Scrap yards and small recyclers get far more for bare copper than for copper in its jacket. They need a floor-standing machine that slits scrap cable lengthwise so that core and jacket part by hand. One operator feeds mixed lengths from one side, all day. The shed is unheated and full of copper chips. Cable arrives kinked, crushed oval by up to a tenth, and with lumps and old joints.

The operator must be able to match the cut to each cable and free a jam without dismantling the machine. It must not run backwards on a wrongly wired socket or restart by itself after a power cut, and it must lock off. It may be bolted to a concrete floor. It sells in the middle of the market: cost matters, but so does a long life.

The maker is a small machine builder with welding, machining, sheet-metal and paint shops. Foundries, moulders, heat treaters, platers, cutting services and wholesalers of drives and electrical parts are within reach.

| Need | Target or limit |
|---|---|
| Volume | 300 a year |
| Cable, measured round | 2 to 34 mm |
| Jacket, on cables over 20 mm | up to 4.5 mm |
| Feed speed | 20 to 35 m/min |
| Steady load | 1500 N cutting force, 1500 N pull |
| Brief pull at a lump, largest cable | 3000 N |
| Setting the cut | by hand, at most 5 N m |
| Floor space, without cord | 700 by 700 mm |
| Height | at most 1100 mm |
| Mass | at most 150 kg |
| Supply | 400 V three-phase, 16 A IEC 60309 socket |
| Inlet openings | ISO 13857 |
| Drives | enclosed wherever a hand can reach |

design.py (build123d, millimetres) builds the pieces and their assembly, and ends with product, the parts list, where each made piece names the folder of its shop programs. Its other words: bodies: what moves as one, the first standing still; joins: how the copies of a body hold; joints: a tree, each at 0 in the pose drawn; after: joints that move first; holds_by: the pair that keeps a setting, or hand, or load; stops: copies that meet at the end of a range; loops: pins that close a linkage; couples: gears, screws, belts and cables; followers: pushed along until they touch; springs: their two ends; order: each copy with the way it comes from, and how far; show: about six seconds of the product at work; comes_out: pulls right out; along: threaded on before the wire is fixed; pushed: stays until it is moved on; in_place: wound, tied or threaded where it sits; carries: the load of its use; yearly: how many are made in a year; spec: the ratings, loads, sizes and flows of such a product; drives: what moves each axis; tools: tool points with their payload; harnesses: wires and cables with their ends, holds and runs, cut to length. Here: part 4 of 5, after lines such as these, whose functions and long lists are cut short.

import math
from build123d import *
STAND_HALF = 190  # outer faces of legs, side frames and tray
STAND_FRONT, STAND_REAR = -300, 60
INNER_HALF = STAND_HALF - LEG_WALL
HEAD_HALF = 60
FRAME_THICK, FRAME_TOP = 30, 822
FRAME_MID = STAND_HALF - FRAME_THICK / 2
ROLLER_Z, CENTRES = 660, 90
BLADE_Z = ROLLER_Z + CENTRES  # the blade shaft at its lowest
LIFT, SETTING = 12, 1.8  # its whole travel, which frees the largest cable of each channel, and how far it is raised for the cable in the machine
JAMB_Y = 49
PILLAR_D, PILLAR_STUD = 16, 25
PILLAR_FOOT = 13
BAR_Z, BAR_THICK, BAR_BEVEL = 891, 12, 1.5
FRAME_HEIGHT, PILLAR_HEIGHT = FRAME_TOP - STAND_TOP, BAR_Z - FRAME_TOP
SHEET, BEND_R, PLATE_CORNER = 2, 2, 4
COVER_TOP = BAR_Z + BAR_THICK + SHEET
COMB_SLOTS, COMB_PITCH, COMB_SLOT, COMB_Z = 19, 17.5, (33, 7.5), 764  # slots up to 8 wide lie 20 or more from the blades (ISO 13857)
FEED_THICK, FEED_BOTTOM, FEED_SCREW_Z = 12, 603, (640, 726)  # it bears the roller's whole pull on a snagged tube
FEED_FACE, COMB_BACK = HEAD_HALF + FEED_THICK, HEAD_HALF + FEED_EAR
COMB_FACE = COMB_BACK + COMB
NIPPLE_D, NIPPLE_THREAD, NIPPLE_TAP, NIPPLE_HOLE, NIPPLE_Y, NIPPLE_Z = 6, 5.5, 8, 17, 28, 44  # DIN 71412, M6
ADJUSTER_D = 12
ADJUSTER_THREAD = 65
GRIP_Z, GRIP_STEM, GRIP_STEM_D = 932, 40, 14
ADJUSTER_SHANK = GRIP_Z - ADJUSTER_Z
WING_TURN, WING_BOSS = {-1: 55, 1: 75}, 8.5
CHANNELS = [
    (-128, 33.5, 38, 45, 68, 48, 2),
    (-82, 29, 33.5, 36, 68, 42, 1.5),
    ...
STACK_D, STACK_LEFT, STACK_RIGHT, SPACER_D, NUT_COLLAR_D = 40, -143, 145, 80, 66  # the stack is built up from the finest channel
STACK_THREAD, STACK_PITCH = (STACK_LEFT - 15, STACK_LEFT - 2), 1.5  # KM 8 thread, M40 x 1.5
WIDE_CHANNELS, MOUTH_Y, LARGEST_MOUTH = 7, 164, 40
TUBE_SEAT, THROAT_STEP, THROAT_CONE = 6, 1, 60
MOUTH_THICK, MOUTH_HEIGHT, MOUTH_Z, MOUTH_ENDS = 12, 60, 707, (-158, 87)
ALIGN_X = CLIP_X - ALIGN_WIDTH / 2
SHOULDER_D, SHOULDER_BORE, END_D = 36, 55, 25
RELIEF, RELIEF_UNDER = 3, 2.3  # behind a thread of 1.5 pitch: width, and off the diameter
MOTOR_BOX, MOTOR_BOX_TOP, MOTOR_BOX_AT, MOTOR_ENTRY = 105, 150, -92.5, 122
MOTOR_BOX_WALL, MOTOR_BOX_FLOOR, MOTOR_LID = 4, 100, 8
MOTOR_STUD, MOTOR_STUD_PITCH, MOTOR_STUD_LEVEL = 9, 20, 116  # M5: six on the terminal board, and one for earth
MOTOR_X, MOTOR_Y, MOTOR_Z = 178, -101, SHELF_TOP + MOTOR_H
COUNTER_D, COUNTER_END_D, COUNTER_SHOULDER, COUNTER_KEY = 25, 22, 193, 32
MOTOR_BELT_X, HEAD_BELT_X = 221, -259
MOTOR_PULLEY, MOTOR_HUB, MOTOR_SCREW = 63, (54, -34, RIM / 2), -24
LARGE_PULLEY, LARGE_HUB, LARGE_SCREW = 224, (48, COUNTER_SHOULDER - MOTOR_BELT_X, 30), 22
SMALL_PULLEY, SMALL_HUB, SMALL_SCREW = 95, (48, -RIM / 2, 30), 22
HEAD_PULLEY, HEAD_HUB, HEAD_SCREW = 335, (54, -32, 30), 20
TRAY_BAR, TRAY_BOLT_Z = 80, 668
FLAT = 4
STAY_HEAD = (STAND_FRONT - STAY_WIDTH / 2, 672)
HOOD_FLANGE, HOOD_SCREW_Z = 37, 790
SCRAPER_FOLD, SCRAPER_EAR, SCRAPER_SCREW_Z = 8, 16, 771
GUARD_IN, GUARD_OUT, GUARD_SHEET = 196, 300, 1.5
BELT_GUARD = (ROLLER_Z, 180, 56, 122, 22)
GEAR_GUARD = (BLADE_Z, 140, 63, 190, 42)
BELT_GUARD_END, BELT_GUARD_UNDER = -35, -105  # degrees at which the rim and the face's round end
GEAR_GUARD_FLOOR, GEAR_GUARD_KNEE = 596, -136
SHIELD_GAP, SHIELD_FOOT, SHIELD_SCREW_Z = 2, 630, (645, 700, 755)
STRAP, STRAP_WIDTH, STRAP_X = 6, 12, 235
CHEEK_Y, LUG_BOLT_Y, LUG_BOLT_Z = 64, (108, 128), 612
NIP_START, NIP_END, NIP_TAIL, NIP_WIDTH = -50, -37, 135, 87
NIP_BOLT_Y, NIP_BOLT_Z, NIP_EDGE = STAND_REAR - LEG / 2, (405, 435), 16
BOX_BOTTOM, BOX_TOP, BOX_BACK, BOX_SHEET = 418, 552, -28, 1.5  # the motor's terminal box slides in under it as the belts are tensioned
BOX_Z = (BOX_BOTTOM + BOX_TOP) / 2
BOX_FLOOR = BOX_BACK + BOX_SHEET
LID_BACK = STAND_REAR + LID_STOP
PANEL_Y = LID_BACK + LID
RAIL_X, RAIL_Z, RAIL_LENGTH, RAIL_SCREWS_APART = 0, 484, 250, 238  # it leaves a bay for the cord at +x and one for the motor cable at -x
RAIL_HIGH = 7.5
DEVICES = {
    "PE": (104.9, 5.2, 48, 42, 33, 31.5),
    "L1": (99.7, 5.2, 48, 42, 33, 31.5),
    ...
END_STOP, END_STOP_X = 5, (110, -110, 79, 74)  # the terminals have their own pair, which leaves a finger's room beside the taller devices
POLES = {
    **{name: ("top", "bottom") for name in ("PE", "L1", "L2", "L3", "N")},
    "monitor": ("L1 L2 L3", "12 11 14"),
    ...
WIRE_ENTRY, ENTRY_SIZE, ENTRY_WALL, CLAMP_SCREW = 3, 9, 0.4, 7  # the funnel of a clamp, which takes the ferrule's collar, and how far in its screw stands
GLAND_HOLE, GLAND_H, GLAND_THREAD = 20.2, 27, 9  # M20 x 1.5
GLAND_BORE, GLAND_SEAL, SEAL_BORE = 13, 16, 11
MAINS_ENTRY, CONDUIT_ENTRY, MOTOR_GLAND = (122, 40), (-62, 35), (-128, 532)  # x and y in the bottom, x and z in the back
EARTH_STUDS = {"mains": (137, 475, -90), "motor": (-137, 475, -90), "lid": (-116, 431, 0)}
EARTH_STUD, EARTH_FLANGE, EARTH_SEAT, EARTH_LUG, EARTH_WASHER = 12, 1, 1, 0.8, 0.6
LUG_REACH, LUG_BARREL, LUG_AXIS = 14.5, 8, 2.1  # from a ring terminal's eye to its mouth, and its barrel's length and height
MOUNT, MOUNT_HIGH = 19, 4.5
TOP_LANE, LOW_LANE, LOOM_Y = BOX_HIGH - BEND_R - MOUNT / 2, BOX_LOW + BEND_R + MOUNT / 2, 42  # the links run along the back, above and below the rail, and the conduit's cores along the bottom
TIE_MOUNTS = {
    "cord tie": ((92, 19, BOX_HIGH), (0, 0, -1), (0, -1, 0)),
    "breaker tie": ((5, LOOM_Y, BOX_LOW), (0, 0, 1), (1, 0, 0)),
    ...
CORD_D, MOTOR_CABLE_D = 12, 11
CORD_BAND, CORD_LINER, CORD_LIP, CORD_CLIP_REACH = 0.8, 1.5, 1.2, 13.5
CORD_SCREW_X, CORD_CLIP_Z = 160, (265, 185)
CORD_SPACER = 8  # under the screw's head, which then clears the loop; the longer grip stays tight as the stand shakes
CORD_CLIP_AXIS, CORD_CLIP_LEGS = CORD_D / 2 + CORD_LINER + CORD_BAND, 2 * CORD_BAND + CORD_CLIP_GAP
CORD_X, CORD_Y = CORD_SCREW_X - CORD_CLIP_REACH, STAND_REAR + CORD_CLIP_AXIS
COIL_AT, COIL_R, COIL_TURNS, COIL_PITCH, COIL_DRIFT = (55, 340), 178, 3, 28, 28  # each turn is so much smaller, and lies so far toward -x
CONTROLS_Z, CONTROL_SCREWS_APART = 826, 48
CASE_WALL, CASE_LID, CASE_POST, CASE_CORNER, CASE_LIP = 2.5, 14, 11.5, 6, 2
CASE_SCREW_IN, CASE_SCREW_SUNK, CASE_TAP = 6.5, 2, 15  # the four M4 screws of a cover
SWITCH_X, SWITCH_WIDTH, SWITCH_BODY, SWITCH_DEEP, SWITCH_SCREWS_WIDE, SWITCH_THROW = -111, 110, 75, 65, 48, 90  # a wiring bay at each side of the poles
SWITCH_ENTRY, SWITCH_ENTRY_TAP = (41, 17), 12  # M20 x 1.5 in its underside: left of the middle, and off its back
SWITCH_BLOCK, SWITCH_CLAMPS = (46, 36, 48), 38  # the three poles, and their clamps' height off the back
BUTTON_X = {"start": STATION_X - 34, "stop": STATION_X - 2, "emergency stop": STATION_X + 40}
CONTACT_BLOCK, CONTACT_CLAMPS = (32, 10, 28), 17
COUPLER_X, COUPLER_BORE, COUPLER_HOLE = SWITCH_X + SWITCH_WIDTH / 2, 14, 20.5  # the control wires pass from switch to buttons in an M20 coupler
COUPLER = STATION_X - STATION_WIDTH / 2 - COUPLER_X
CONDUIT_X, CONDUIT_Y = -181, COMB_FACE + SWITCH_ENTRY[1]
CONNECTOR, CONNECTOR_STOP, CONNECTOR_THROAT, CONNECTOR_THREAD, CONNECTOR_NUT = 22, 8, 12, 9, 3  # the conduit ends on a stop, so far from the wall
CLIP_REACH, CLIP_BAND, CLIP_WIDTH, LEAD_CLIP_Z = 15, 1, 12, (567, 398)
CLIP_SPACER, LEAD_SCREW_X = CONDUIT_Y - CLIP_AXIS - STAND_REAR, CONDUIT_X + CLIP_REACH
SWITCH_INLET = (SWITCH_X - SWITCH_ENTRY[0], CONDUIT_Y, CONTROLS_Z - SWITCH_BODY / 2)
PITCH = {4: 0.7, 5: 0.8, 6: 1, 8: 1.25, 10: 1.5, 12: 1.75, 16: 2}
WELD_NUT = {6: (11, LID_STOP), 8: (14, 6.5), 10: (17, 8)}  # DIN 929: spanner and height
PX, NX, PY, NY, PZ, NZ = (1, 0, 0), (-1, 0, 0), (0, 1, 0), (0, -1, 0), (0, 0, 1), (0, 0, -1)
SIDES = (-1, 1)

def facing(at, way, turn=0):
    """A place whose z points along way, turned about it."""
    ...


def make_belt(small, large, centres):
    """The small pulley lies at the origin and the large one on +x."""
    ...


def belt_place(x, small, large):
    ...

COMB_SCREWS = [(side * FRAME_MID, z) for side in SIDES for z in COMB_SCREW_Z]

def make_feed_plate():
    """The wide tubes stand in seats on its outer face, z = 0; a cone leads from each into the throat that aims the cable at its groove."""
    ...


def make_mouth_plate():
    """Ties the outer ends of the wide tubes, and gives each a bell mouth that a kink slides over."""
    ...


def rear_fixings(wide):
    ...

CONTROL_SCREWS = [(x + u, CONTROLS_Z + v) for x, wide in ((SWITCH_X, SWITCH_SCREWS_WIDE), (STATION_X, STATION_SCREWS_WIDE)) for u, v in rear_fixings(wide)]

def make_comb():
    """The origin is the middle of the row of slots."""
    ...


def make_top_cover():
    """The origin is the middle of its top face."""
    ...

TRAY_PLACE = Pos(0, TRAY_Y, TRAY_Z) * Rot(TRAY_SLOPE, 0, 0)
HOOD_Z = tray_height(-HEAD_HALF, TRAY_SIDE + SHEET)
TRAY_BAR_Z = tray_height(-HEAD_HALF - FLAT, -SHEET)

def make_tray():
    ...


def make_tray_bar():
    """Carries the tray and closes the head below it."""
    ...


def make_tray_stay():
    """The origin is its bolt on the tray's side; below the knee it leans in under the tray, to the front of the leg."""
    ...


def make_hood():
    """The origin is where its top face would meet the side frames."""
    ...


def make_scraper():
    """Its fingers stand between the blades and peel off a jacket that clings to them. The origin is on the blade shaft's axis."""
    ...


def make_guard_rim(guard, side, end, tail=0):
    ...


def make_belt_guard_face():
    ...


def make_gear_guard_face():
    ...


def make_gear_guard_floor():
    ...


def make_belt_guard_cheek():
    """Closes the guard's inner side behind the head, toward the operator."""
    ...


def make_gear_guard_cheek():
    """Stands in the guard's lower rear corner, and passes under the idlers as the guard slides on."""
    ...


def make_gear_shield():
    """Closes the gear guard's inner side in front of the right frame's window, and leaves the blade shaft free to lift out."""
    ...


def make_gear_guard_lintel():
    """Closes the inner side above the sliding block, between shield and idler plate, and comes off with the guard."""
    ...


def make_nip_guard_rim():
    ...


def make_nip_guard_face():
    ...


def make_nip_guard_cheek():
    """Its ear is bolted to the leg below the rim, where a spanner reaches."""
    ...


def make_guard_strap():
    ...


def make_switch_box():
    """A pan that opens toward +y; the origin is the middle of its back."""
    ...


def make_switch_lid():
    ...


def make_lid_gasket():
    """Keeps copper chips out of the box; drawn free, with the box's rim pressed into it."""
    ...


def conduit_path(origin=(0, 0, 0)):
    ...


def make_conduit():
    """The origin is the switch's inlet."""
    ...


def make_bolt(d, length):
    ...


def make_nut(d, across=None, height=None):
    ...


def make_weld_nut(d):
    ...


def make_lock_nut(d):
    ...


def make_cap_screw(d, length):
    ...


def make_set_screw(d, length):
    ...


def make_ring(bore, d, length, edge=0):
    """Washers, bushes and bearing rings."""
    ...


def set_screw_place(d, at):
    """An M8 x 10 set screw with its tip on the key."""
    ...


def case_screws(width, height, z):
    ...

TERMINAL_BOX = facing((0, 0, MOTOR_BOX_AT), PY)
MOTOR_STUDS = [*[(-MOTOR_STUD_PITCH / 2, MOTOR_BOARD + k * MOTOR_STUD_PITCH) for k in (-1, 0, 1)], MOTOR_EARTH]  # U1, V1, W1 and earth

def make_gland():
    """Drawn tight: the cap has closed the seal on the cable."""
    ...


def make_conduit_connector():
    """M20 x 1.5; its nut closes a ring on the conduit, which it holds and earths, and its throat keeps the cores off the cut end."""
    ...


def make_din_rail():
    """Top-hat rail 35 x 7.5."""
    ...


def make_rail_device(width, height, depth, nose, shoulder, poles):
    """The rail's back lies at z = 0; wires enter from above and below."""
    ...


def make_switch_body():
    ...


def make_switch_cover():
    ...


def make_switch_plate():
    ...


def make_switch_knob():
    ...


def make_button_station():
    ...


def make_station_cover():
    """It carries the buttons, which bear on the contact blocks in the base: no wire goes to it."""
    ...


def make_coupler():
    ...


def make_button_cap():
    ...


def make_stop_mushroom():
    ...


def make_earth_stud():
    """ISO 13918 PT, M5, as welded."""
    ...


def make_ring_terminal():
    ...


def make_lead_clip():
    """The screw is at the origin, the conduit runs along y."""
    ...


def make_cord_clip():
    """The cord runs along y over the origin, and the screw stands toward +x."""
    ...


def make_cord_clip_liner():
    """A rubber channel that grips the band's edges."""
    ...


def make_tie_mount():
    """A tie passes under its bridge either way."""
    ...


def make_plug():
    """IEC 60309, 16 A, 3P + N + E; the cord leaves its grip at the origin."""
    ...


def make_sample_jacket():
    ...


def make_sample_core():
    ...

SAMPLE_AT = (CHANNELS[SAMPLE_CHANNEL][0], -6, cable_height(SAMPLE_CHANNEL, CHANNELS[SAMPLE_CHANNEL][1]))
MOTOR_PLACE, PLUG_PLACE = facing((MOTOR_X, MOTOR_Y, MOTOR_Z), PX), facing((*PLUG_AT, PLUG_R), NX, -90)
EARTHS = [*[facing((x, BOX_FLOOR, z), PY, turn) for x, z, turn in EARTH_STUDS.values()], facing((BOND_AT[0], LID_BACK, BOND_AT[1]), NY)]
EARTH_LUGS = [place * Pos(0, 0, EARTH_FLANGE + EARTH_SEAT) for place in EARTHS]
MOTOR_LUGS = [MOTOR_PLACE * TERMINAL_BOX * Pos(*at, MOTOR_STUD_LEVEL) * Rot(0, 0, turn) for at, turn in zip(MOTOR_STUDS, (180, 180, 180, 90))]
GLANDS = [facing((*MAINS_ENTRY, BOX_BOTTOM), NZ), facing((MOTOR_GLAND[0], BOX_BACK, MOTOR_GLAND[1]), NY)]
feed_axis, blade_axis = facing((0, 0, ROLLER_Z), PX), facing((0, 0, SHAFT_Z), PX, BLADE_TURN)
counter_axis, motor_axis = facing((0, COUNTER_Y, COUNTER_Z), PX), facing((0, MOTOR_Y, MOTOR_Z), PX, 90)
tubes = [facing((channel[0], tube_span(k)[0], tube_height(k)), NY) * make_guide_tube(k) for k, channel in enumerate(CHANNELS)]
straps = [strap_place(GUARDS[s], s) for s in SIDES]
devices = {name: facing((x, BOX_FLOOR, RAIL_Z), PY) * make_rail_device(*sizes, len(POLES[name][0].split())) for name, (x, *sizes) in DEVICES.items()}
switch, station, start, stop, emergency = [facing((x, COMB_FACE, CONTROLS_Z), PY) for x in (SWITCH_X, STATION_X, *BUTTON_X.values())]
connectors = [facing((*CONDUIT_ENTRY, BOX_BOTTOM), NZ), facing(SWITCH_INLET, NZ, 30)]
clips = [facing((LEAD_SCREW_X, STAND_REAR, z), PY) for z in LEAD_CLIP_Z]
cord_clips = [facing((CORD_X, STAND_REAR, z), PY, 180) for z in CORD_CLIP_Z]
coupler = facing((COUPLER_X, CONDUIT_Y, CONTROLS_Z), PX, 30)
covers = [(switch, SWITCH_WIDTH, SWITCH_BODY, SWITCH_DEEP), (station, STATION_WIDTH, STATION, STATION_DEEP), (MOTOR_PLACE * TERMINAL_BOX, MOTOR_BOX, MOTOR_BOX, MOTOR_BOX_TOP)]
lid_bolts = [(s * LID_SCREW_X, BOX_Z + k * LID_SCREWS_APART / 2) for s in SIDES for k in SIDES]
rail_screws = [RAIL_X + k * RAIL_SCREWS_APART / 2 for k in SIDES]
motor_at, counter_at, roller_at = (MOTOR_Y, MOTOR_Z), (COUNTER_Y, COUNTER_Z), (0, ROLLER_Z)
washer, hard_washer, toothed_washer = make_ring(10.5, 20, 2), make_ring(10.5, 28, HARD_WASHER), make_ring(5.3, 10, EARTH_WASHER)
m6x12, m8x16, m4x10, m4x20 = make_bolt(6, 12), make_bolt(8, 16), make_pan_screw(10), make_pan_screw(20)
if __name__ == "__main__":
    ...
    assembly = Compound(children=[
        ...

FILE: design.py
        counter_axis * set_screw_place(COUNTER_END_D, MOTOR_BELT_X + LARGE_SCREW) * make_set_screw(8, 10),  # Pulley screw-2
        counter_axis * set_screw_place(COUNTER_END_D, HEAD_BELT_X + SMALL_SCREW) * make_set_screw(8, 10),  # Pulley screw-3
        feed_axis * set_screw_place(END_D, HEAD_BELT_X + HEAD_SCREW) * make_set_screw(8, 10),  # Pulley screw-4
        belt_place(MOTOR_BELT_X, motor_at, counter_at) * make_belt(MOTOR_PULLEY, LARGE_PULLEY, math.dist(motor_at, counter_at)),  # Motor belt-1
        belt_place(HEAD_BELT_X, counter_at, roller_at) * make_belt(SMALL_PULLEY, HEAD_PULLEY, math.dist(counter_at, roller_at)),  # Head belt-1

        facing((0, FEED_FACE, FEED_BOTTOM), NY) * make_feed_plate(),  # Feed plate-1
        tubes[0],  # Guide tube 48-1
        tubes[1],  # Guide tube 42-1
        tubes[2],  # Guide tube 38-1
        tubes[3],  # Guide tube 32-1
        tubes[4],  # Guide tube 28-1
        tubes[5],  # Guide tube 22-1
        tubes[6],  # Guide tube 18-1
        tubes[7],  # Guide tube 13-1
        tubes[8],  # Guide tube 10-1
        tubes[9],  # Guide tube 8-1
        tubes[10],  # Guide tube 6-1
        facing((0, MOUTH_Y - TUBE_SEAT + MOUTH_THICK, MOUTH_Z), NY) * make_mouth_plate(),  # Mouth plate-1
        *[facing((s * FRAME_MID, FEED_FACE, z), PY) * make_bolt(8, 25) for s in SIDES for z in FEED_SCREW_Z],  # Feed plate bolt
        facing((0, COMB_FACE, COMB_Z), NY) * make_comb(),  # Comb-1
        *[facing((x, COMB_FACE, z), PY) * make_bolt(6, 25) for x, z in COMB_SCREWS],  # Comb bolt
        Pos(0, 0, COVER_TOP) * make_top_cover(),  # Top cover-1
        Pos(0, 0, BLADE_Z) * make_scraper(),  # Scraper-1
        *[facing((s * FRAME_MID, -HEAD_HALF - SHEET, SCRAPER_SCREW_Z), NY) * m6x12 for s in SIDES],  # Scraper bolt
        Pos(0, -HEAD_HALF, HOOD_Z) * make_hood(),  # Hood-1
        *[facing((s * FRAME_MID, -HEAD_HALF - SHEET, HOOD_SCREW_Z), NY) * m6x12 for s in SIDES],  # Hood bolt
        TRAY_PLACE * make_tray(),  # Tray-1
        facing((0, -HEAD_HALF, TRAY_BAR_Z), NY) * make_tray_bar(),  # Tray bar-1
        *[facing((s * FRAME_MID, -HEAD_HALF - FLAT, TRAY_BOLT_Z), NY) * m8x16 for s in SIDES],  # Tray bolt
        *[Pos(s * STAND_HALF, *STAY_HEAD) * Rot(0, 0, 90 - 90 * s) * make_tray_stay() for s in SIDES],  # Tray stay
        *[facing((s * (STAND_HALF + FLAT), *STAY_HEAD), (s, 0, 0)) * make_bolt(6, 16) for s in SIDES],  # Stay bolt
        *[facing((s * (STAND_HALF - SHEET), *STAY_HEAD), (-s, 0, 0)) * make_lock_nut(6) for s in SIDES],  # Stay nut

        facing((-GUARD_IN, 0, ROLLER_Z), PX) * make_guard_rim(BELT_GUARD, -1, BELT_GUARD_END),  # Belt guard rim-1
        facing((-GUARD_OUT, 0, ROLLER_Z), PX) * make_belt_guard_face(),  # Belt guard face-1
        facing((-GUARD_IN - GUARD_SHEET, 0, ROLLER_Z), PX) * make_belt_guard_cheek(),  # Belt guard cheek-1
        facing((GUARD_IN, 0, BLADE_Z), PX) * make_guard_rim(GEAR_GUARD, 1, 0, BLADE_Z - GEAR_GUARD_FLOOR),  # Gear guard rim-1
        facing((GUARD_OUT - GUARD_SHEET, 0, BLADE_Z), PX) * make_gear_guard_face(),  # Gear guard face-1
        facing((GUARD_IN, 0, BLADE_Z), PX) * make_gear_guard_cheek(),  # Gear guard cheek-1
        facing((GUARD_IN, 0, BLADE_Z), PX) * make_gear_guard_floor(),  # Gear guard floor-1
        facing((GUARD_IN, 0, BLADE_Z), PX) * make_gear_guard_lintel(),  # Gear guard lintel-1
        facing((STAND_HALF, 0, BLADE_Z), PX) * make_gear_shield(),  # Gear shield-1
        *[facing((STAND_HALF + SHEET, -JAMB_Y, z), PX) * m6x12 for z in SHIELD_SCREW_Z],  # Shield bolt
        facing((-STAND_HALF - GUARD_SHEET, 0, ROLLER_Z), PX) * make_nip_guard_rim(),  # Nip guard rim-1
        facing((-STAND_HALF - GUARD_SHEET, 0, ROLLER_Z), PX) * make_nip_guard_cheek(),  # Nip guard cheek-1
        facing((-STAND_HALF - 2 * GUARD_SHEET - NIP_WIDTH, 0, ROLLER_Z), PX) * make_nip_guard_face(),  # Nip guard face-1
        *[facing((-STAND_HALF - GUARD_SHEET, NIP_BOLT_Y, z), NX) * m6x12 for z in NIP_BOLT_Z],  # Nip guard bolt
        *[place * make_guard_strap() for place in straps],  # Guard strap
        *[place * Pos(0, 0, STRAP) * make_ring(10.5, 30, 2.5) for place in straps],  # Strap washer
        *[place * Pos(0, 0, STRAP + 2.5) * make_bolt(10, 20) for place in straps],  # Strap bolt
        *[place * facing((0, 0, -GUARD_SHEET), NZ) * make_weld_nut(10) for place in straps],  # Strap weld nut
        *[facing((s * STAND_HALF, y, LUG_BOLT_Z), (-s, 0, 0)) * m8x16 for s in SIDES for y in LUG_BOLT_Y],  # Lug bolt
        *[facing((s * (GUARD_IN + GUARD_SHEET), y, LUG_BOLT_Z), (s, 0, 0)) * make_weld_nut(8) for s in SIDES for y in LUG_BOLT_Y],  # Cheek weld nut

        Pos(0, BOX_BACK, BOX_Z) * make_switch_box(),  # Switch box-1
        facing((0, PANEL_Y, BOX_Z), NY) * make_switch_lid(),  # Switch lid-1
        facing((0, LID_BACK, BOX_Z), NY) * make_lid_gasket(),  # Lid gasket-1
        *[facing((x, STAND_REAR, z), PY, 30) * make_weld_nut(6) for x, z in lid_bolts],  # Leg weld nut
        *[facing((-INNER_HALF, NIP_BOLT_Y, z), PX) * make_weld_nut(6) for z in NIP_BOLT_Z],  # Leg weld nut
        *[facing((x, PANEL_Y, z), PY) * m6x12 for x, z in lid_bolts],  # Lid bolt
        facing((RAIL_X, BOX_FLOOR, RAIL_Z), PY) * make_din_rail(),  # Device rail-1
        *[facing((x, BOX_FLOOR + 1, RAIL_Z), PY) * m4x10 for x in rail_screws],  # Rail screw
        *[facing((x, BOX_BACK, RAIL_Z), NY) * make_lock_nut(4) for x in rail_screws],  # Rail nut
        *[facing((x, BOX_FLOOR, RAIL_Z), PY) * make_rail_device(END_STOP, 44, 28, 30, 20, 0) for x in END_STOP_X],  # End stop
        *[devices[name] for name in ("L1", "L2", "L3")],  # Phase terminal
        devices["PE"],  # Earth terminal-1
        devices["N"],  # Neutral terminal-1
        devices["monitor"],  # Phase monitor-1
        devices["breaker"],  # Main breaker-1
        devices["control"],  # Control breaker-1
        devices["contactor"],  # Contactor-1
        devices["overload"],  # Overload relay-1
        switch * Pos(0, 0, SWITCH_DEEP) * make_switch_plate(),  # Main switch plate-1
        switch * Pos(0, 0, SWITCH_DEEP) * make_switch_knob(),  # Main switch knob-1
        switch * make_switch_body(),  # Main switch body-1
        switch * Pos(0, 0, SWITCH_DEEP - CASE_LID) * make_switch_cover(),  # Main switch cover-1
        coupler * make_coupler(),  # Coupler-1
        *[coupler * facing((0, 0, z), way) * make_nut(20, 26, 6) for z, way in ((-CASE_WALL, NZ), (COUPLER + CASE_WALL, PZ))],  # Coupler nut
        station * make_button_station(),  # Button station-1
        station * make_station_cover(),  # Station cover-1
        start * make_button_cap(),  # Start button cap-1
        stop * make_button_cap(),  # Stop button cap-1
        emergency * make_stop_mushroom(),  # Emergency stop head-1
        *[facing((x, COMB_BACK, z), NY) * m4x10 for x, z in CONTROL_SCREWS],  # Station screw
        *[place * Pos(at) * m4x20 for place, width, height, top in covers for at in case_screws(width, height, top - CASE_SCREW_SUNK)],  # Cover screw
        *[place * make_gland() for place in GLANDS],  # Gland
        *[place * facing((0, 0, -BOX_SHEET), NZ) * make_nut(20, 26, 6) for place in GLANDS],  # Gland nut
        *[place * make_earth_stud() for place in EARTHS],  # Earth stud
        *[place * Pos(0, 0, EARTH_FLANGE) * make_ring(5.3, 10, EARTH_SEAT) for place in EARTHS],  # Earth seat washer
        *[place * make_ring_terminal() for place in EARTH_LUGS],  # Earth ring
        *[place * Pos(0, 0, EARTH_LUG) * toothed_washer for place in EARTH_LUGS],  # Earth washer
        *[place * Pos(0, 0, EARTH_LUG + EARTH_WASHER) * make_nut(5) for place in EARTH_LUGS],  # Earth nut
        Pos(*SWITCH_INLET) * make_conduit(),  # Conduit-1
        *[place * make_conduit_connector() for place in connectors],  # Conduit connector
        connectors[0] * facing((0, 0, -BOX_SHEET), NZ) * make_nut(20, 24, CONNECTOR_NUT),  # Connector nut-1
        *[place * make_ring(5.3, 10, CLIP_SPACER, 0.2) for place in clips],  # Clip spacer
        *[place * Pos(0, 0, CLIP_SPACER) * make_lead_clip() for place in clips],  # Lead clip
        *[place * Pos(0, 0, CLIP_SPACER + 2 * CLIP_BAND) * make_cap_screw(5, 30) for place in clips],  # Clip screw

        *[facing(at, face) * make_tie_mount() for at, face, _ in TIE_MOUNTS.values()],  # Tie mount
        *[place * make_cord_clip() for place in cord_clips],  # Cord clip
        *[place * make_cord_clip_liner() for place in cord_clips],  # Cord clip liner
        *[place * Pos(CORD_CLIP_REACH, 0, CORD_CLIP_LEGS) * make_ring(5.3, 8, CORD_SPACER, 0.2) for place in cord_clips],  # Cord clip spacer
        *[place * Pos(CORD_CLIP_REACH, 0, CORD_CLIP_LEGS + CORD_SPACER) * make_cap_screw(5, 16) for place in cord_clips],  # Cord clip screw
        PLUG_PLACE * make_plug(),  # Plug-1

        facing(SAMPLE_AT, PY) * make_sample_jacket(),  # Scrap jacket-1
        facing(SAMPLE_AT, PY) * make_sample_core(),  # Scrap core-1
    ])


BLUE, RED, IRON, OLIVE = "#1c55a5 paint", "#b02428 paint", "#2b343b paint", "#4c5639 paint"
S235, C45, DC01 = "mild steel S235", "steel C45", "steel DC01"
MOTOR = "IEC foot motor 100L B3, 2.2 kW, 1430 rpm, 230/400 V, linked in star, with M5 terminal studs and M20 gland"
PILLOW = "pillow block 205 with wide sealed housing, shaft 25, 36.5 high, bolts 105 apart"
ALIGNING = "self-aligning ball bearing 2206-2RS, 30 x 62 x 20"
SEALED = "sealed deep groove ball bearing 6206-2RS, 30 x 62 x 16"
CLAMPING_WASHER = "hardened clamping washer DIN 6340 M10, 28 x 4, 350 HV"
MAIN_SWITCH = "enclosed rotary main switch 400 V 16 A, 3-pole, 0-1, padlockable at 0, 110 x 75, two M20 entries, screw clamps, rear fixing"
BUTTON_STATION = "push button station 230 V, 136 x 68: start 1 NO, stop 1 NC, emergency stop with 40 mm head 1 NC, contact blocks in the base with clamps for two wires, M20 entry, rear fixing"
GLAND = "nylon cable gland M20 x 1.5 for 7 to 13 mm, with locknut"
COUPLER_SET = "nylon enclosure coupler M20 x 1.5, spacing 10, bore 14, with two locknuts"
CORD_CLIP = "P-clip 12 mm, band 12 wide, rubber-lined steel, M5"
TOOTHED_WASHER = "toothed lock washer DIN 6798 J M5, 5.3 x 10 x 0.6"
RING_TERMINAL = "bare crimp ring terminal M5, 1.5-2.5 mm2"
REDUCTION = LARGE_PULLEY / MOTOR_PULLEY * HEAD_PULLEY / SMALL_PULLEY
TRAVEL = [-SETTING, LIFT - SETTING]
ADJUSTER_TURN = [round(360 * end / PITCH[ADJUSTER_D]) for end in TRAVEL]
ADJUSTER_LEAN = round(math.degrees(LIFT / (2 * ALIGN_X)), 2)
WING_RUN = round(360 * (GRIP_Z - COVER_TOP - WING_BOSS) / PITCH[ADJUSTER_D])
WING_FREE = 540
HANDS = {-1: "left", 1: "right"}
BLADES = ["Blade 68-1", "Blade 68-2", "Blade 78-1", "Blade 78-2", "Blade 88-1", "Blade 90-1", "Blade 90-2", "Blade 93-1", "Blade 93-2", "Blade 94-1", "Blade 94-2"]
SPACERS = [*[f"Collar {letter}-1" for letter in "ABCDEF"], "Wide spacer-1", "Middle spacer-1", *[f"Narrow spacer-{n}" for n in (1, 2, 3)], "End spacer-1"]
TUBES = [f"Guide tube {channel[5]}" for channel in CHANNELS]
EARTH_STACK = ["Earth seat washer", "Earth ring", "Earth washer", "Earth nut"]


def made(material, finish, *names, **more):
    return {name: {"folder": name.lower().replace(" ", "_"), "material": material, "finish": finish, **more} for name in names}


def standard(size, *names, **more):
    return {name: {"bought": size, **more} for name in names}


def unit(name, what, material, finish, grams, **more):
    return {name: {"bought": what, "material": material, "finish": finish, "grams": grams, **more}}


def thread(male, d, start, end, pitch=None, at=(0, 0)):
    return {"male": male, "d": d, "pitch": pitch or PITCH[d], "from": [*at, start], "to": [*at, end]}


def cross_thread(d, start, end, at):
    """A tapped hole along x."""
    return {"male": False, "d": d, "pitch": PITCH[d], "from": [start, *at], "to": [end, *at]}


def case_threads(width, height, depth, screws_wide):
    """The inserts of a moulded box: behind, and under its cover."""
    seam = depth - CASE_LID
    return [*[thread(False, 4, 0, 10, at=at) for at in rear_fixings(screws_wide)], *[thread(False, 4, z, z - CASE_TAP, at=at) for *at, z in case_screws(width, height, seam)]]


def motor_thread(male, d, x, y, level, length):
    """Upright in the terminal box."""
    return {"male": male, "d": d, "pitch": PITCH[d], "from": [-x, level, MOTOR_BOX_AT + y], "to": [-x, level + length, MOTOR_BOX_AT + y]}


def copies(name, *numbers):
    return [f"{name}-{n}" for n in numbers]


def every(name, count):
    return copies(name, *range(1, count + 1))


def put(names, way=None, travel=60):
    step = {"put": [names] if isinstance(names, str) else names}
    return {**step, "from": way, "travel": travel} if way else step


def group(name, *steps):
    return {"group": name, "steps": list(steps)}


def joined(how, name, *others):
    return [[other, name, how] for other in others]


def hinge(name, y, z, x=0):
    return {"name": name, "type": "hinge", "on": "frame", "moves": name, "at": [x, y, z], "axis": PX}


def weld_nut(name, d, finish, grams):
    return unit(name, f"hexagon weld nut DIN 929 M{d}", "mild steel", finish, grams, threads=[thread(False, d, 0, WELD_NUT[d][1])])


def fit_bearing(name, n, way, *clips, shim=None):
    return [put([f"{name} inner ring-{n}", f"{name} outer ring-{n}"], way, 130), *([put(shim, way, 120)] if shim else []), put(list(clips), way, 120)]


# Wiring. X0 plug, X1 rail terminals, Q0 main switch, Q1 main breaker, K1 contactor, F2 overload relay, M1 motor,
# F1 control breaker, K2 phase monitor, S0 emergency stop, S1 stop, S2 start

# Single cores are fine-stranded, H07V-K and in 0.75 mm2 H05V-K, with a ferrule or ring and their net's marker at each end
POWER, CONTROL, NEUTRAL, BOND = "1.5 mm2 {} flex", "0.75 mm2 red flex", "0.75 mm2 blue flex", "2.5 mm2 green-yellow flex"
WIRE_D = {"power": 3, "control": 2.3, "bond": 3.7}
MOTOR_AMPS, COIL_AMPS, RELAY_AMPS = 5, 0.1, 0.02
CORD_CORES = {"L1": ("brown", MOTOR_AMPS), "L2": ("black", MOTOR_AMPS), "L3": ("grey", MOTOR_AMPS), "N": ("blue", COIL_AMPS), "PE": ("green-yellow", 0)}
MOTOR_CORES = {net: CORD_CORES[core] for net, core in (("U", "L1"), ("V", "L2"), ("W", "L3"), ("PE", "PE"))}
LINES = ("L1", "L2", "L3")
BACK, FRONT = -ENTRY_SIZE / 4, ENTRY_SIZE / 4  # the two places in a clamp that takes two wires
CORD_JACKET, BOX_JACKET, MOTOR_JACKET = 72, 32, 26  # the cores part so far behind a gland's shoulder
BACK_LANE, FRONT_LANE, NEAR_LANE = -13, 26, 42  # y of the short links, and how far above or below the rail the control links pass
LOOM_ARCH, LOOM_BRANCH, EARTH_LANE = (-40, -18, 445), 437, 444  # x at both ends of the loom's way down from the conduit, and levels under the rail
BUTTON_LANE, CASE_LANE, CASE_TURN = 25, 28.5, 14  # above and below the controls' middle, and the room for a turn beside a block or wall
MOTOR_FORK, MOTOR_LANE, MOTOR_LOOP = (69, MOTOR_Y + 28, 400), MOTOR_Y + 42, 118  # the cores run along the terminal box's walls, clear of the nuts
RAIL_COPIES = dict(zip(DEVICES, ["Earth terminal-1", *every("Phase terminal", 3), "Neutral terminal-1", "Phase monitor-1", "Main breaker-1", "Control breaker-1", "Contactor-1", "Overload relay-1"]))
TO_X, TO_Y, TO_Z = {"x": None}, {"y": None}, {"z": None}  # on, until in line with the run's end


def spot(place, x=0, y=0, z=0):
    return [round(v, 2) for v in (place * Pos(x, y, z)).position]


def heading(place, way=PZ):
    return [round(v, 3) for v in (place * Pos(*way)).position - place.position]


def clamp_rows(copy, middle, out, row, length, width, numbers):
    """A device's copy and, by number, the seat of each clamp's ferrule and the way out. A collar enters its funnel, except on the narrow rail terminals."""
    reach = length / 2 - (WIRE_ENTRY if width > ENTRY_SIZE else 0)
    rows = [(Vector(out) * side, names.split()) for side, names in zip((1, -1), numbers)]
    return copy, {name: (Vector(middle) + way * reach + Vector(row) * width * ((n + 0.5) / len(names) - 0.5), way) for way, names in rows for n, name in enumerate(names)}


CLAMPS = {
    **{name: clamp_rows(RAIL_COPIES[name], (x, BOX_FLOOR + RAIL_HIGH + shoulder / 2, RAIL_Z), PZ, NX, height, width, POLES[name]) for name, (x, width, height, _, _, shoulder) in DEVICES.items()},
    **{name: clamp_rows("Button station-1", (x, COMB_FACE + CONTACT_CLAMPS, CONTROLS_Z), PZ, NX, *CONTACT_BLOCK[:2], ("3", "4") if name == "start" else ("1", "2")) for name, x in BUTTON_X.items()},
    "switch": clamp_rows("Main switch body-1", (SWITCH_X, COMB_FACE + SWITCH_CLAMPS, CONTROLS_Z), NX, NZ, *SWITCH_BLOCK[:2], ("1 3 5", "2 4 6")),
}


def ferrules(device, numbers, place=0):
    """An end in one clamp of a device, or in neighbouring ones."""
    copy, clamps = CLAMPS[device]
    seats, ways = zip(*[clamps[number] for number in numbers.split()])
    middle = sum(seats, Vector()) / len(seats)
    return {"on": copy, "by": "ferrule", "at": spot(Pos(middle), y=place), "out": list(ways[0]), "pins": {number: spot(Pos(at), y=place) for number, at in zip(numbers.split(), seats)}}


def ring_end(stud, terminal, place):
    return {"on": stud, "drawn": terminal, "by": "ring M5", "at": spot(place, LUG_REACH, 0, LUG_AXIS), "out": heading(place, PX), "row": heading(place)}


def earth_ring(n):
    return ring_end(f"Earth stud-{n}", f"Earth ring-{n}", EARTH_LUGS[n - 1])


def jacket_end(place, z):
    return {"by": "strip", "at": spot(place, z=z), "along": heading(place, PZ if z > 0 else NZ)}


def gripped(copy, place):
    return {"by": copy, "at": spot(place, z=GLAND_H - GLAND_SEAL / 2), "along": heading(place)}


def tied(name, **wires):
    """A cable tie on its mount, round so many wires of each kind."""
    at, face, along = TIE_MOUNTS[name]
    across = math.sqrt(sum(count * WIRE_D[kind] ** 2 for kind, count in wires.items())) * (1.2 if sum(wires.values()) > 1 else 1)
    return {name: {"tie": f"Tie mount-{list(TIE_MOUNTS).index(name) + 1}", "at": spot(facing(at, face), z=MOUNT_HIGH + across / 2), "along": along}}


def pins(end, numbers):
    return [f"{end}.{number}" for number in numbers.split()]


def phases(stage, start, end, amps=MOTOR_AMPS):
    """Three wires between two lists of pins; the stage goes before their nets' names."""
    return [[stage + line, a, b, POWER.format(CORD_CORES[line][0]), amps] for line, a, b in zip(LINES, start, end)]


def tails(cores, jacket, ends):
    """A cable's own cores, from the end of its jacket to these pins."""
    return [[net, f"{jacket}.{net}", end, POWER.format(colour), amps] for (net, (colour, amps)), end in zip(cores.items(), ends)]


def rubber_cable(cores, d, start, end):
    return {"kind": f"{len(cores)}x1.5 rubber cable H07RN-F", "d": d, "from": start, "to": end, "cores": [[net, net, net, *core] for net, core in cores.items()]}


def hop(z, y):
    """Out of a clamp to the level z, over to the lane y, along the rail, and into the other clamp."""
    return {"z": z}, {"y": y}, TO_X, TO_Y


def harness(name, after, ends, holds, dressed, wires, runs=(), **more):
    """A dressed run lists its start, length, corners and end; a corner names only what differs from the point before it."""
    places = {key: place["at"] for key, place in {**ends, **holds}.items()}
    runs = list(runs)
    for start, length, *corners, end in dressed:
        points = [places[start]]
        for corner in corners:
            sizes = [corner.get(axis, size) for axis, size in zip("xyz", points[-1])]
            points.append([goal if size is None else size for size, goal in zip(sizes, places[end])])
        runs.append({"via": [start, length, *points[1:], end], "dressed": True})
    return {"name": name, "after": after, "ends": ends, "holds": holds, "runs": runs, "wires": wires, **more}


# All that the D10 breaker guards is 1.5 mm2; 0.75 mm2 begins behind the C2 breaker
RAIL_LINKS = harness(
    "Rail links",
    after="Rail nut-1",
    ends={
        "Q1": ferrules("breaker", "1 3 5", BACK), "Q1 tap": ferrules("breaker", "1 3 5", FRONT),
        "K1 in": ferrules("contactor", "1 3 5", BACK), "K1 tap": ferrules("contactor", "5", FRONT), "K1 out": ferrules("contactor", "2 4 6"),
        "K1 coil": ferrules("contactor", "13 A1"), "K1 return": ferrules("contactor", "A2"),
        "K2": ferrules("monitor", "L1 L2 L3"), "K2 contact": ferrules("monitor", "11"),
        "F1 in": ferrules("control", "1"), "F1 out": ferrules("control", "2", FRONT), "F1 tap": ferrules("control", "2", BACK),
        "F2": ferrules("overload", "1 3 5"), "F2 contact": ferrules("overload", "96 95", BACK), "F2 supply": ferrules("overload", "A1"),
        "F2 return": ferrules("overload", "A2", BACK), "F2 tap": ferrules("overload", "A2", FRONT),
        "X1 N": ferrules("N", "bottom"),
    },
    holds={**tied("power tie", power=3), **tied("control tie", control=2), **tied("overload tie", control=2)},
    dressed=[
        ("Q1", 56, TO_Z, TO_Y, "power tie"),
        ("power tie", 65, TO_X, TO_Y, "K1 in"),
        ("Q1 tap", 86, *hop(TOP_LANE, FRONT_LANE), "K2"),
        ("K1 tap", 92, *hop(TOP_LANE, FRONT_LANE), "F1 in"),
        ("K1 out", 84, {"z": LOW_LANE - WIRE_D["power"]}, TO_X | TO_Y, "F2"),
        ("F1 out", 123, *hop(LOW_LANE - 2 * WIRE_D["power"], BACK_LANE), "K2 contact"),
        ("F1 tap", 37, TO_Z, TO_Y, "control tie"),
        ("X1 N", 141, TO_Z, TO_Y, "control tie"),
        ("control tie", 59, "overload tie"),
        ("overload tie", 51, TO_X, TO_Y, "F2 supply"),
        ("overload tie", 57, TO_X, TO_Y, "F2 return"),
        ("F2 tap", 90, *hop(RAIL_Z - NEAR_LANE, FRONT_LANE), "K1 return"),
        ("K1 coil", 91, *hop(RAIL_Z + NEAR_LANE + WIRE_D["control"], BACK_LANE), "F2 contact"),
    ],
    wires=[
        *phases("2", pins("Q1", "1 3 5"), pins("K1 in", "1 3 5")),
        *phases("2", pins("Q1 tap", "1 3 5"), pins("K2", "L1 L2 L3"), RELAY_AMPS),
        *phases("3", pins("K1 out", "2 4 6"), pins("F2", "1 3 5")),
        ["2L3", "K1 tap.5", "F1 in.1", POWER.format("grey"), COIL_AMPS],
        ["C1", "F1 out.2", "K2 contact.11", CONTROL, COIL_AMPS],
        ["C1", "F1 tap.2", "F2 supply.A1", CONTROL, RELAY_AMPS],
        ["C5", "K1 coil.13", "F2 contact.95", CONTROL, COIL_AMPS],
        ["C6", "F2 contact.96", "K1 coil.A1", CONTROL, COIL_AMPS],
        ["N", "K1 return.A2", "F2 tap.A2", NEUTRAL, COIL_AMPS],
        ["N", "F2 return.A2", "X1 N.bottom", NEUTRAL, COIL_AMPS],
    ],
)

# Nine cores, drawn down the fitted conduit from the open switch. The three for the buttons pass through its case unbroken
CONDUIT_LOOM = harness(
    "Conduit loom",
    after="Rail nut-1",
    ends={
        **{f"X1 {line}": ferrules(line, "bottom") for line in LINES},
        "Q1": ferrules("breaker", "2 4 6"), "K2": ferrules("monitor", "14"), "K1": ferrules("contactor", "14"), "F2": ferrules("overload", "95", FRONT),
        "Q0 in": ferrules("switch", "1 3 5"), "Q0 out": ferrules("switch", "2 4 6"),
        "S0": ferrules("emergency stop", "1"), "S2 in": ferrules("start", "3", FRONT), "S2 out": ferrules("start", "4"),
    },
    holds={
        **tied("breaker tie", power=6, control=1), **tied("monitor tie", power=3, control=1), **tied("terminal tie", power=3), **tied("riser tie", control=1),
        "box fork": {"at": [*CONDUIT_ENTRY, LOW_LANE], "along": PZ},
        "line fork": {"at": [*SWITCH_INLET[:2], CONTROLS_Z - CASE_TURN], "along": PZ},
        "load fork": {"at": [SWITCH_X + CASE_TURN, CONDUIT_Y, CONTROLS_Z + CASE_LANE], "along": PX},
        "button fork": {"at": [COUPLER_X + COUPLER + GLAND_THREAD, CONDUIT_Y, CONTROLS_Z], "along": PX},
    },
    runs=[{"via": ["line fork", 647, *[spot(Pos(at)) for at in conduit_path().positions([n / 60 for n in range(61)])], "box fork"], "in": "Conduit-1"}],
    dressed=[
        ("box fork", 83, {"z": LOOM_ARCH[2]}, {"x": LOOM_ARCH[0]} | TO_Y, {"x": LOOM_ARCH[1]} | TO_Z, "breaker tie"),
        ("breaker tie", 65, TO_X, TO_Y, "Q1"),
        ("breaker tie", 38, "monitor tie"),
        ("monitor tie", 59, TO_X, TO_Y, "K2"),
        ("monitor tie", 71, TO_X, "terminal tie"),
        *[("terminal tie", 48, TO_X | TO_Y, f"X1 {line}") for line in LINES],
        ("box fork", 48, {"z": LOOM_BRANCH}, TO_X | TO_Y, "K1"),
        ("box fork", 154, {"z": LOOM_BRANCH}, TO_X | TO_Y, "riser tie"),
        ("riser tie", 62, {"z": RAIL_Z + NEAR_LANE}, TO_X | TO_Y, "F2"),
        ("line fork", 44, TO_Z, TO_Y, "Q0 in"),
        ("line fork", 94, TO_Z, "load fork"),
        ("load fork", 76, {"x": COUPLER_X - CASE_POST - 5}, TO_Y, TO_Z, "Q0 out"),
        ("load fork", 83, {"x": COUPLER_X - GLAND_THREAD - CASE_TURN}, TO_Z, "button fork"),
        ("button fork", 130, {"x": BUTTON_X["start"] - CASE_TURN}, {"y": CONDUIT_Y + 2 * BACK, "z": CONTROLS_Z + CASE_LANE}, TO_X | TO_Y, "S0"),
        ("button fork", 48, {"x": BUTTON_X["start"] - CASE_TURN}, {"z": CONTROLS_Z + BUTTON_LANE} | TO_Y, TO_X, "S2 in"),
        ("button fork", 48, {"x": BUTTON_X["start"] - CASE_TURN}, {"z": CONTROLS_Z - BUTTON_LANE}, TO_X, "S2 out"),
    ],
    wires=[
        *phases("", [f"X1 {line}.bottom" for line in LINES], pins("Q0 in", "1 3 5")),
        *phases("1", pins("Q0 out", "2 4 6"), pins("Q1", "2 4 6")),
        ["C2", "K2.14", "S0.1", CONTROL, COIL_AMPS],
        ["C4", "S2 in.3", "K1.14", CONTROL, COIL_AMPS],
        ["C5", "S2 out.4", "F2.95", CONTROL, COIL_AMPS],
    ],
)

BUTTON_LINKS = harness(
    "Button links",
    after="Station screw-1",
    ends={"S0": ferrules("emergency stop", "2"), "S1 in": ferrules("stop", "2"), "S1 out": ferrules("stop", "1"), "S2": ferrules("start", "3", BACK)},
    holds={},
    dressed=[
        ("S0", 50, {"z": CONTROLS_Z - BUTTON_LANE}, TO_X, "S1 in"),
        ("S1 out", 40, {"z": CONTROLS_Z + BUTTON_LANE}, TO_X | TO_Y, "S2"),
    ],
    wires=[["C3", "S0.2", "S1 in.2", CONTROL, COIL_AMPS], ["C4", "S1 out.1", "S2.3", CONTROL, COIL_AMPS]],
)

# It hangs in a bow between its glands, so that the motor can slide to tension its belt. Its rings are crimped after threading, and its earth core is the longest at both ends
MOTOR_INLET = MOTOR_PLACE * TERMINAL_BOX * facing((0, -MOTOR_BOX / 2, MOTOR_ENTRY), NY)
MOTOR_BOW = [(-120, -125, 490), (-75, -120, 405)]
MOTOR_RINGS = {"motor stud": earth_ring(2), **{f"M1 {name}": ring_end("Motor housing-1", f"Terminal ring-{n}", MOTOR_LUGS[n - 1]) for n, name in enumerate(("U1", "V1", "W1", "PE"), 1)}}
MOTOR_CABLE = harness(
    "Motor cable",
    after="Terminal ring-1",
    ends={
        "F2": ferrules("overload", "2 4 6"), "box end": jacket_end(GLANDS[1], -BOX_JACKET), "motor end": jacket_end(MOTOR_INLET, -MOTOR_JACKET),
        **{name: {**end, "fitted_in_place": True} for name, end in MOTOR_RINGS.items()},
    },
    holds={"box gland": gripped("Gland-2", GLANDS[1]), "motor gland": gripped("Motor housing-1", MOTOR_INLET), "fork": {"at": MOTOR_FORK, "along": PY}},
    runs=[["box end", 51, "box gland", 300, *MOTOR_BOW, "motor gland", 45, "motor end"]],
    dressed=[
        ("box end", 97, {"y": FRONT_LANE}, TO_X, TO_Y, "F2"),
        ("box end", 164, {"y": FRONT_LANE}, {"z": EARTH_LANE} | TO_X, TO_Y, "motor stud"),
        ("motor end", 39, TO_X, {"y": MOTOR_FORK[1] - CASE_TURN} | TO_Z, "fork"),
        *[("fork", length, {"y": MOTOR_LANE}, TO_X | TO_Z, end) for end, length in (("M1 U1", 43), ("M1 V1", 56), ("M1 W1", 75))],
        ("motor end", 145, {"x": MOTOR_FORK[0]}, {"z": MOTOR_FORK[2]} | TO_Y, {"x": MOTOR_LOOP}, TO_Z, "M1 PE"),
    ],
    cables=[rubber_cable(MOTOR_CORES, MOTOR_CABLE_D, "box end", "motor end")],
    wires=[*tails(MOTOR_CORES, "box end", [*pins("F2", "2 4 6"), "motor stud.1"]), *tails(MOTOR_CORES, "motor end", ["M1 U1.1", "M1 V1.1", "M1 W1.1", "M1 PE.1"])],
)

# It comes with its plug fitted. 3 m lie free, and two clips take a pull on them before it reaches the gland. The earth core is the longest, and lets go last
COIL = [spot(Pos(COIL_AT[0] - COIL_DRIFT * turn / 360, COIL_AT[1], CORD_D / 2) * Rot(0, 0, turn), COIL_R - COIL_PITCH * turn / 360) for turn in range(-30, 360 * COIL_TURNS - 15, 15)]
SUPPLY_CORD = harness(
    "Supply cord",
    after="Plug-1",
    ends={
        "X0": {"on": "Plug-1", "by": "lead", "at": spot(PLUG_PLACE), "out": PX},
        **{f"X1 {net}": ferrules(net, "top") for net in CORD_CORES}, "box end": jacket_end(GLANDS[0], -CORD_JACKET),
    },
    holds={
        **tied("cord tie", power=4), "gland": gripped("Gland-1", GLANDS[0]),
        **{f"clip {n}": {"by": f"Cord clip liner-{n}", "at": [CORD_X, CORD_Y, z], "along": NZ} for n, z in enumerate(CORD_CLIP_Z, 1)},
    },
    runs=[["box end", 91, "gland", 143, "clip 1", 80, "clip 2", 3000, *COIL, "X0"]],
    dressed=[
        ("box end", 96, TO_Z, TO_X, "cord tie"),
        *[("cord tie", 50, TO_X | TO_Y, f"X1 {net}") for net in (*LINES, "N")],
        ("box end", 176, {"z": BOX_BOTTOM + CORD_JACKET + CASE_TURN}, {"x": EARTH_STUDS["mains"][0], "z": TOP_LANE}, {"y": BOX_FLOOR + MOUNT_HIGH}, TO_X, TO_Y, "X1 PE"),
    ],
    cables=[rubber_cable(CORD_CORES, CORD_D, "X0", "box end")],
    wires=tails(CORD_CORES, "box end", [f"X1 {net}.top" for net in CORD_CORES]),
)

# The lid's bond is tied back from the gasket; its loop lets the lid be held 100 off while its nut is fitted
BOND_LOOP = [(-130, 54, 434), (-90, 57, 438), (-70, 58, 458), (-88, 60, 480)]
EARTH_BONDS = harness(
    "Earth bonds",
    after="Earth ring-1",
    ends={"X1 PE": ferrules("PE", "bottom"), "mains stud": earth_ring(1), "box stud": earth_ring(3), "lid stud": earth_ring(4)},
    holds=tied("bond tie", bond=1),
    runs=[["bond tie", 148, *BOND_LOOP, "lid stud"]],
    dressed=[
        ("X1 PE", 56, {"z": EARTH_LANE}, TO_X | TO_Y, "mains stud"),
        ("box stud", 62, TO_X, "bond tie"),
    ],
    wires=[["PE", "X1 PE.bottom", "mains stud.1", BOND], ["PE", "box stud.1", "lid stud.1", BOND]],
)

SWITCH_THREAD = {"male": False, "d": 20, "pitch": 1.5, **{end: [SWITCH_ENTRY[0], deep - SWITCH_BODY / 2, SWITCH_ENTRY[1]] for end, deep in (("from", 0), ("to", SWITCH_ENTRY_TAP))}}
MOTOR_THREADS = [*[motor_thread(True, 5, *at, MOTOR_STUD_LEVEL, MOTOR_STUD) for at in MOTOR_STUDS], *[motor_thread(False, 4, *at, -CASE_TAP) for at in case_screws(MOTOR_BOX, MOTOR_BOX, MOTOR_BOX_TOP - MOTOR_LID)]]

product = {
    "name": "Scrap cable stripper, 1.5 to 38 mm",
    "yearly": 300,
    "pieces": {
        **made(S235, BLUE, "Front left leg", "Front right leg", "Rear left leg", "Rear right leg", "Left hand foot", "Right hand foot"),
        **made(S235, BLUE, "Shelf bar", "Shelf side rail", "Top cross rail", "Left head rail", "Right head rail", "Guard lug", "Anchor tab"),
        **made(S235, BLUE, "Left side frame", "Right side frame", threads=[thread(False, 10, FRAME_HEIGHT, FRAME_HEIGHT - PILLAR_FOOT - 3, at=(0, k * JAMB_Y)) for k in SIDES]),
        **made(S235, BLUE, "Tie bar"),
        **made(C45, BLUE, "Pillar", threads=[thread(True, 10, -RELIEF, -PILLAR_FOOT), thread(True, 10, PILLAR_HEIGHT + RELIEF, PILLAR_HEIGHT + PILLAR_STUD)]),
        **made(S235, BLUE, "Top bar", threads=[thread(False, ADJUSTER_D, 0, BAR_THICK)]),
        **made("cast iron", "blackened cast iron", "Sliding block", threads=[cross_thread(NIPPLE_D, FRAME_THICK / 2, FRAME_THICK / 2 - NIPPLE_TAP, (k * NIPPLE_Y, NIPPLE_Z)) for k in SIDES]),
        **made(C45, "blackened steel", "Adjuster", threads=[thread(True, ADJUSTER_D, ADJUSTER_SHANK - ADJUSTER_THREAD, ADJUSTER_SHANK)]),
        **made("bakelite", "#c8283c plastic", "Grip"),
        **made("free-cutting steel 11SMnPb30", "blackened steel", "Spring seat"),
        **made(C45, "blackened steel", "Feed roller"),
        **made(C45, "steel", "Blade shaft", threads=[thread(True, STACK_D, *STACK_THREAD, STACK_PITCH)]),
        **made("tool steel O1", "steel", *[name.rpartition("-")[0] for name in BLADES]),
        **made(C45, "blackened steel", *[name.rpartition("-")[0] for name in SPACERS]),
        **made(C45, "blackened steel", "Roller gear", "Blade gear", "Idler gear"),
        **made(C45, "steel", "Idler stud"),
        **made(S235, BLUE, "Idler plate"),
        **made("spring steel", "blackened spring steel", "Scraper"),
        **made(S235, "zinc steel", "End washer"),
        **made(C45, BLUE, "Countershaft"),
        **made("cast iron", IRON, "Motor pulley", "Large pulley", "Small pulley", "Head pulley"),
        **made(S235, "zinc steel", "Feed plate", "Mouth plate", *TUBES, "Conduit"),
        **made(S235, BLUE, "Comb", "Tray bar", "Tray stay", "Guard strap"),
        **made(DC01, BLUE, "Top cover", "Hood", "Tray", "Head floor", "Switch box", "Switch lid"),
        **made(DC01, RED, "Belt guard rim", "Belt guard face", "Belt guard cheek", "Gear guard rim", "Gear guard face", "Gear guard cheek", "Gear guard floor", "Gear guard lintel"),
        **made(DC01, RED, "Nip guard rim", "Nip guard cheek", "Nip guard face"),
        **made(DC01, "black paint", "Gear shield"),
        **made("foam", "black foam", "Lid gasket"),
        **standard("ISO4017 M10x60", "Stud bolt"),
        **standard("ISO4017 M10x45", "Tie bolt"),
        **standard("ISO4017 M10x40", "Motor bolt"),
        **standard("ISO4017 M10x40", "Pillow bolt", finish=BLUE),
        **standard("ISO4017 M10x20", "Strap bolt"),
        **standard("ISO4017 M8x25", "Idler plate bolt", "Feed plate bolt"),
        **standard("ISO4017 M8x20", "End bolt"),
        **standard("ISO4017 M8x16", "Tray bolt", "Lug bolt"),
        **standard("ISO4017 M6x25", "Comb bolt"),
        **standard("ISO4017 M6x16", "Stay bolt", finish=BLUE),
        **standard("ISO4017 M6x12", "Hood bolt", "Scraper bolt", "Shield bolt", "Lid bolt", "Nip guard bolt"),
        **standard("ISO4762 M10x20", "Head screw"),
        **standard("ISO4762 M5x30", "Clip screw"),
        **standard("ISO4762 M5x16", "Cord clip screw"),
        **standard("ISO7045 M4x8", "Grip screw"),
        **standard("ISO7045 M4x10", "Rail screw", "Station screw"),
        **standard("ISO7045 M4x20", "Cover screw"),
        **standard("ISO4026 M8x10", "Pulley screw"),
        **standard("ISO4026 M6x6", "Ring screw"),
        **standard("ISO4032 M10", "Pillar nut", finish=BLUE),
        **standard("ISO4032 M5", "Earth nut", "Terminal nut"),
        **standard("ISO7040 M10", "Pillow nut", finish=BLUE),
        **standard("ISO7040 M10", "Motor nut"),
        **standard("ISO7040 M6", "Stay nut", finish=BLUE),
        **standard("ISO10511 M4", "Rail nut"),
        **standard("ISO7089 M5", "Earth seat washer"),
        **standard("ISO7089 M10", "Motor washer"),
        **standard("ISO7089 M10", "Pillow washer", finish=BLUE),
        **unit("Bearing inner ring", SEALED, "bearing steel 100Cr6", "steel", 65),
        **unit("Bearing outer ring", SEALED, "bearing steel 100Cr6", "steel", 135),
        **unit("Aligning inner ring", ALIGNING, "bearing steel 100Cr6", "steel", 145),
        **unit("Aligning outer ring", ALIGNING, "bearing steel 100Cr6", "steel", 115),
        **unit("Idler bush", "flanged sintered bush 20 x 26 x 15, flange 32 x 3", "sintered bronze SINT-A50, oil-soaked", "bronze", 27),
        **unit("Spring", "die spring ISO 10243, medium duty, hole 32, rod 16, 102 long, 58.8 N/mm", "spring steel", BLUE, 200),
        **unit("Dowel", "hardened dowel pin 6 m6 x 20, steel, ISO 8734", "hardened steel, 60 HRC", "ground steel", 4.4),
        **unit("Grease nipple", "grease nipple M6, DIN 71412 B, 45 degrees", "mild steel", "zinc steel", 3.1, threads=[thread(True, NIPPLE_D, -NIPPLE_THREAD, 0)]),
        **unit("Strap washer", "large or penny washer ISO7093 M10, 30 x 2.5, zinc steel", "mild steel", "zinc steel", 12),
        **unit("Slat washer", CLAMPING_WASHER, C45, "blackened steel", 16),
        **unit("Stud washer", CLAMPING_WASHER, C45, "blackened steel", 16),
        **unit("End lock washer", "spring lock washer M8, DIN 127 B, 8.1 x 14.8 x 2", "spring steel", "zinc steel", 1.6),
        **unit("Earth washer", TOOTHED_WASHER, "spring steel", "zinc steel", 0.3),
        **unit("Terminal washer", TOOTHED_WASHER, "spring steel", "zinc steel", 0.3),
        **unit("Earth stud", "weld stud M5 x 12, ISO 13918 PT, steel 4.8, copper plated", S235, "copper plated steel", 1.7, threads=[thread(True, 5, EARTH_FLANGE + EARTH_SEAT, EARTH_STUD)]),
        **weld_nut("Strap weld nut", 10, RED, 10),
        **weld_nut("Cheek weld nut", 8, RED, 5),
        **weld_nut("Leg weld nut", 6, BLUE, 3),
        **unit("Wing nut", "wing nut, American form, M12, span 48, steel", "mild steel", "zinc steel", 24, threads=[thread(False, ADJUSTER_D, 0, WING_BOSS)]),
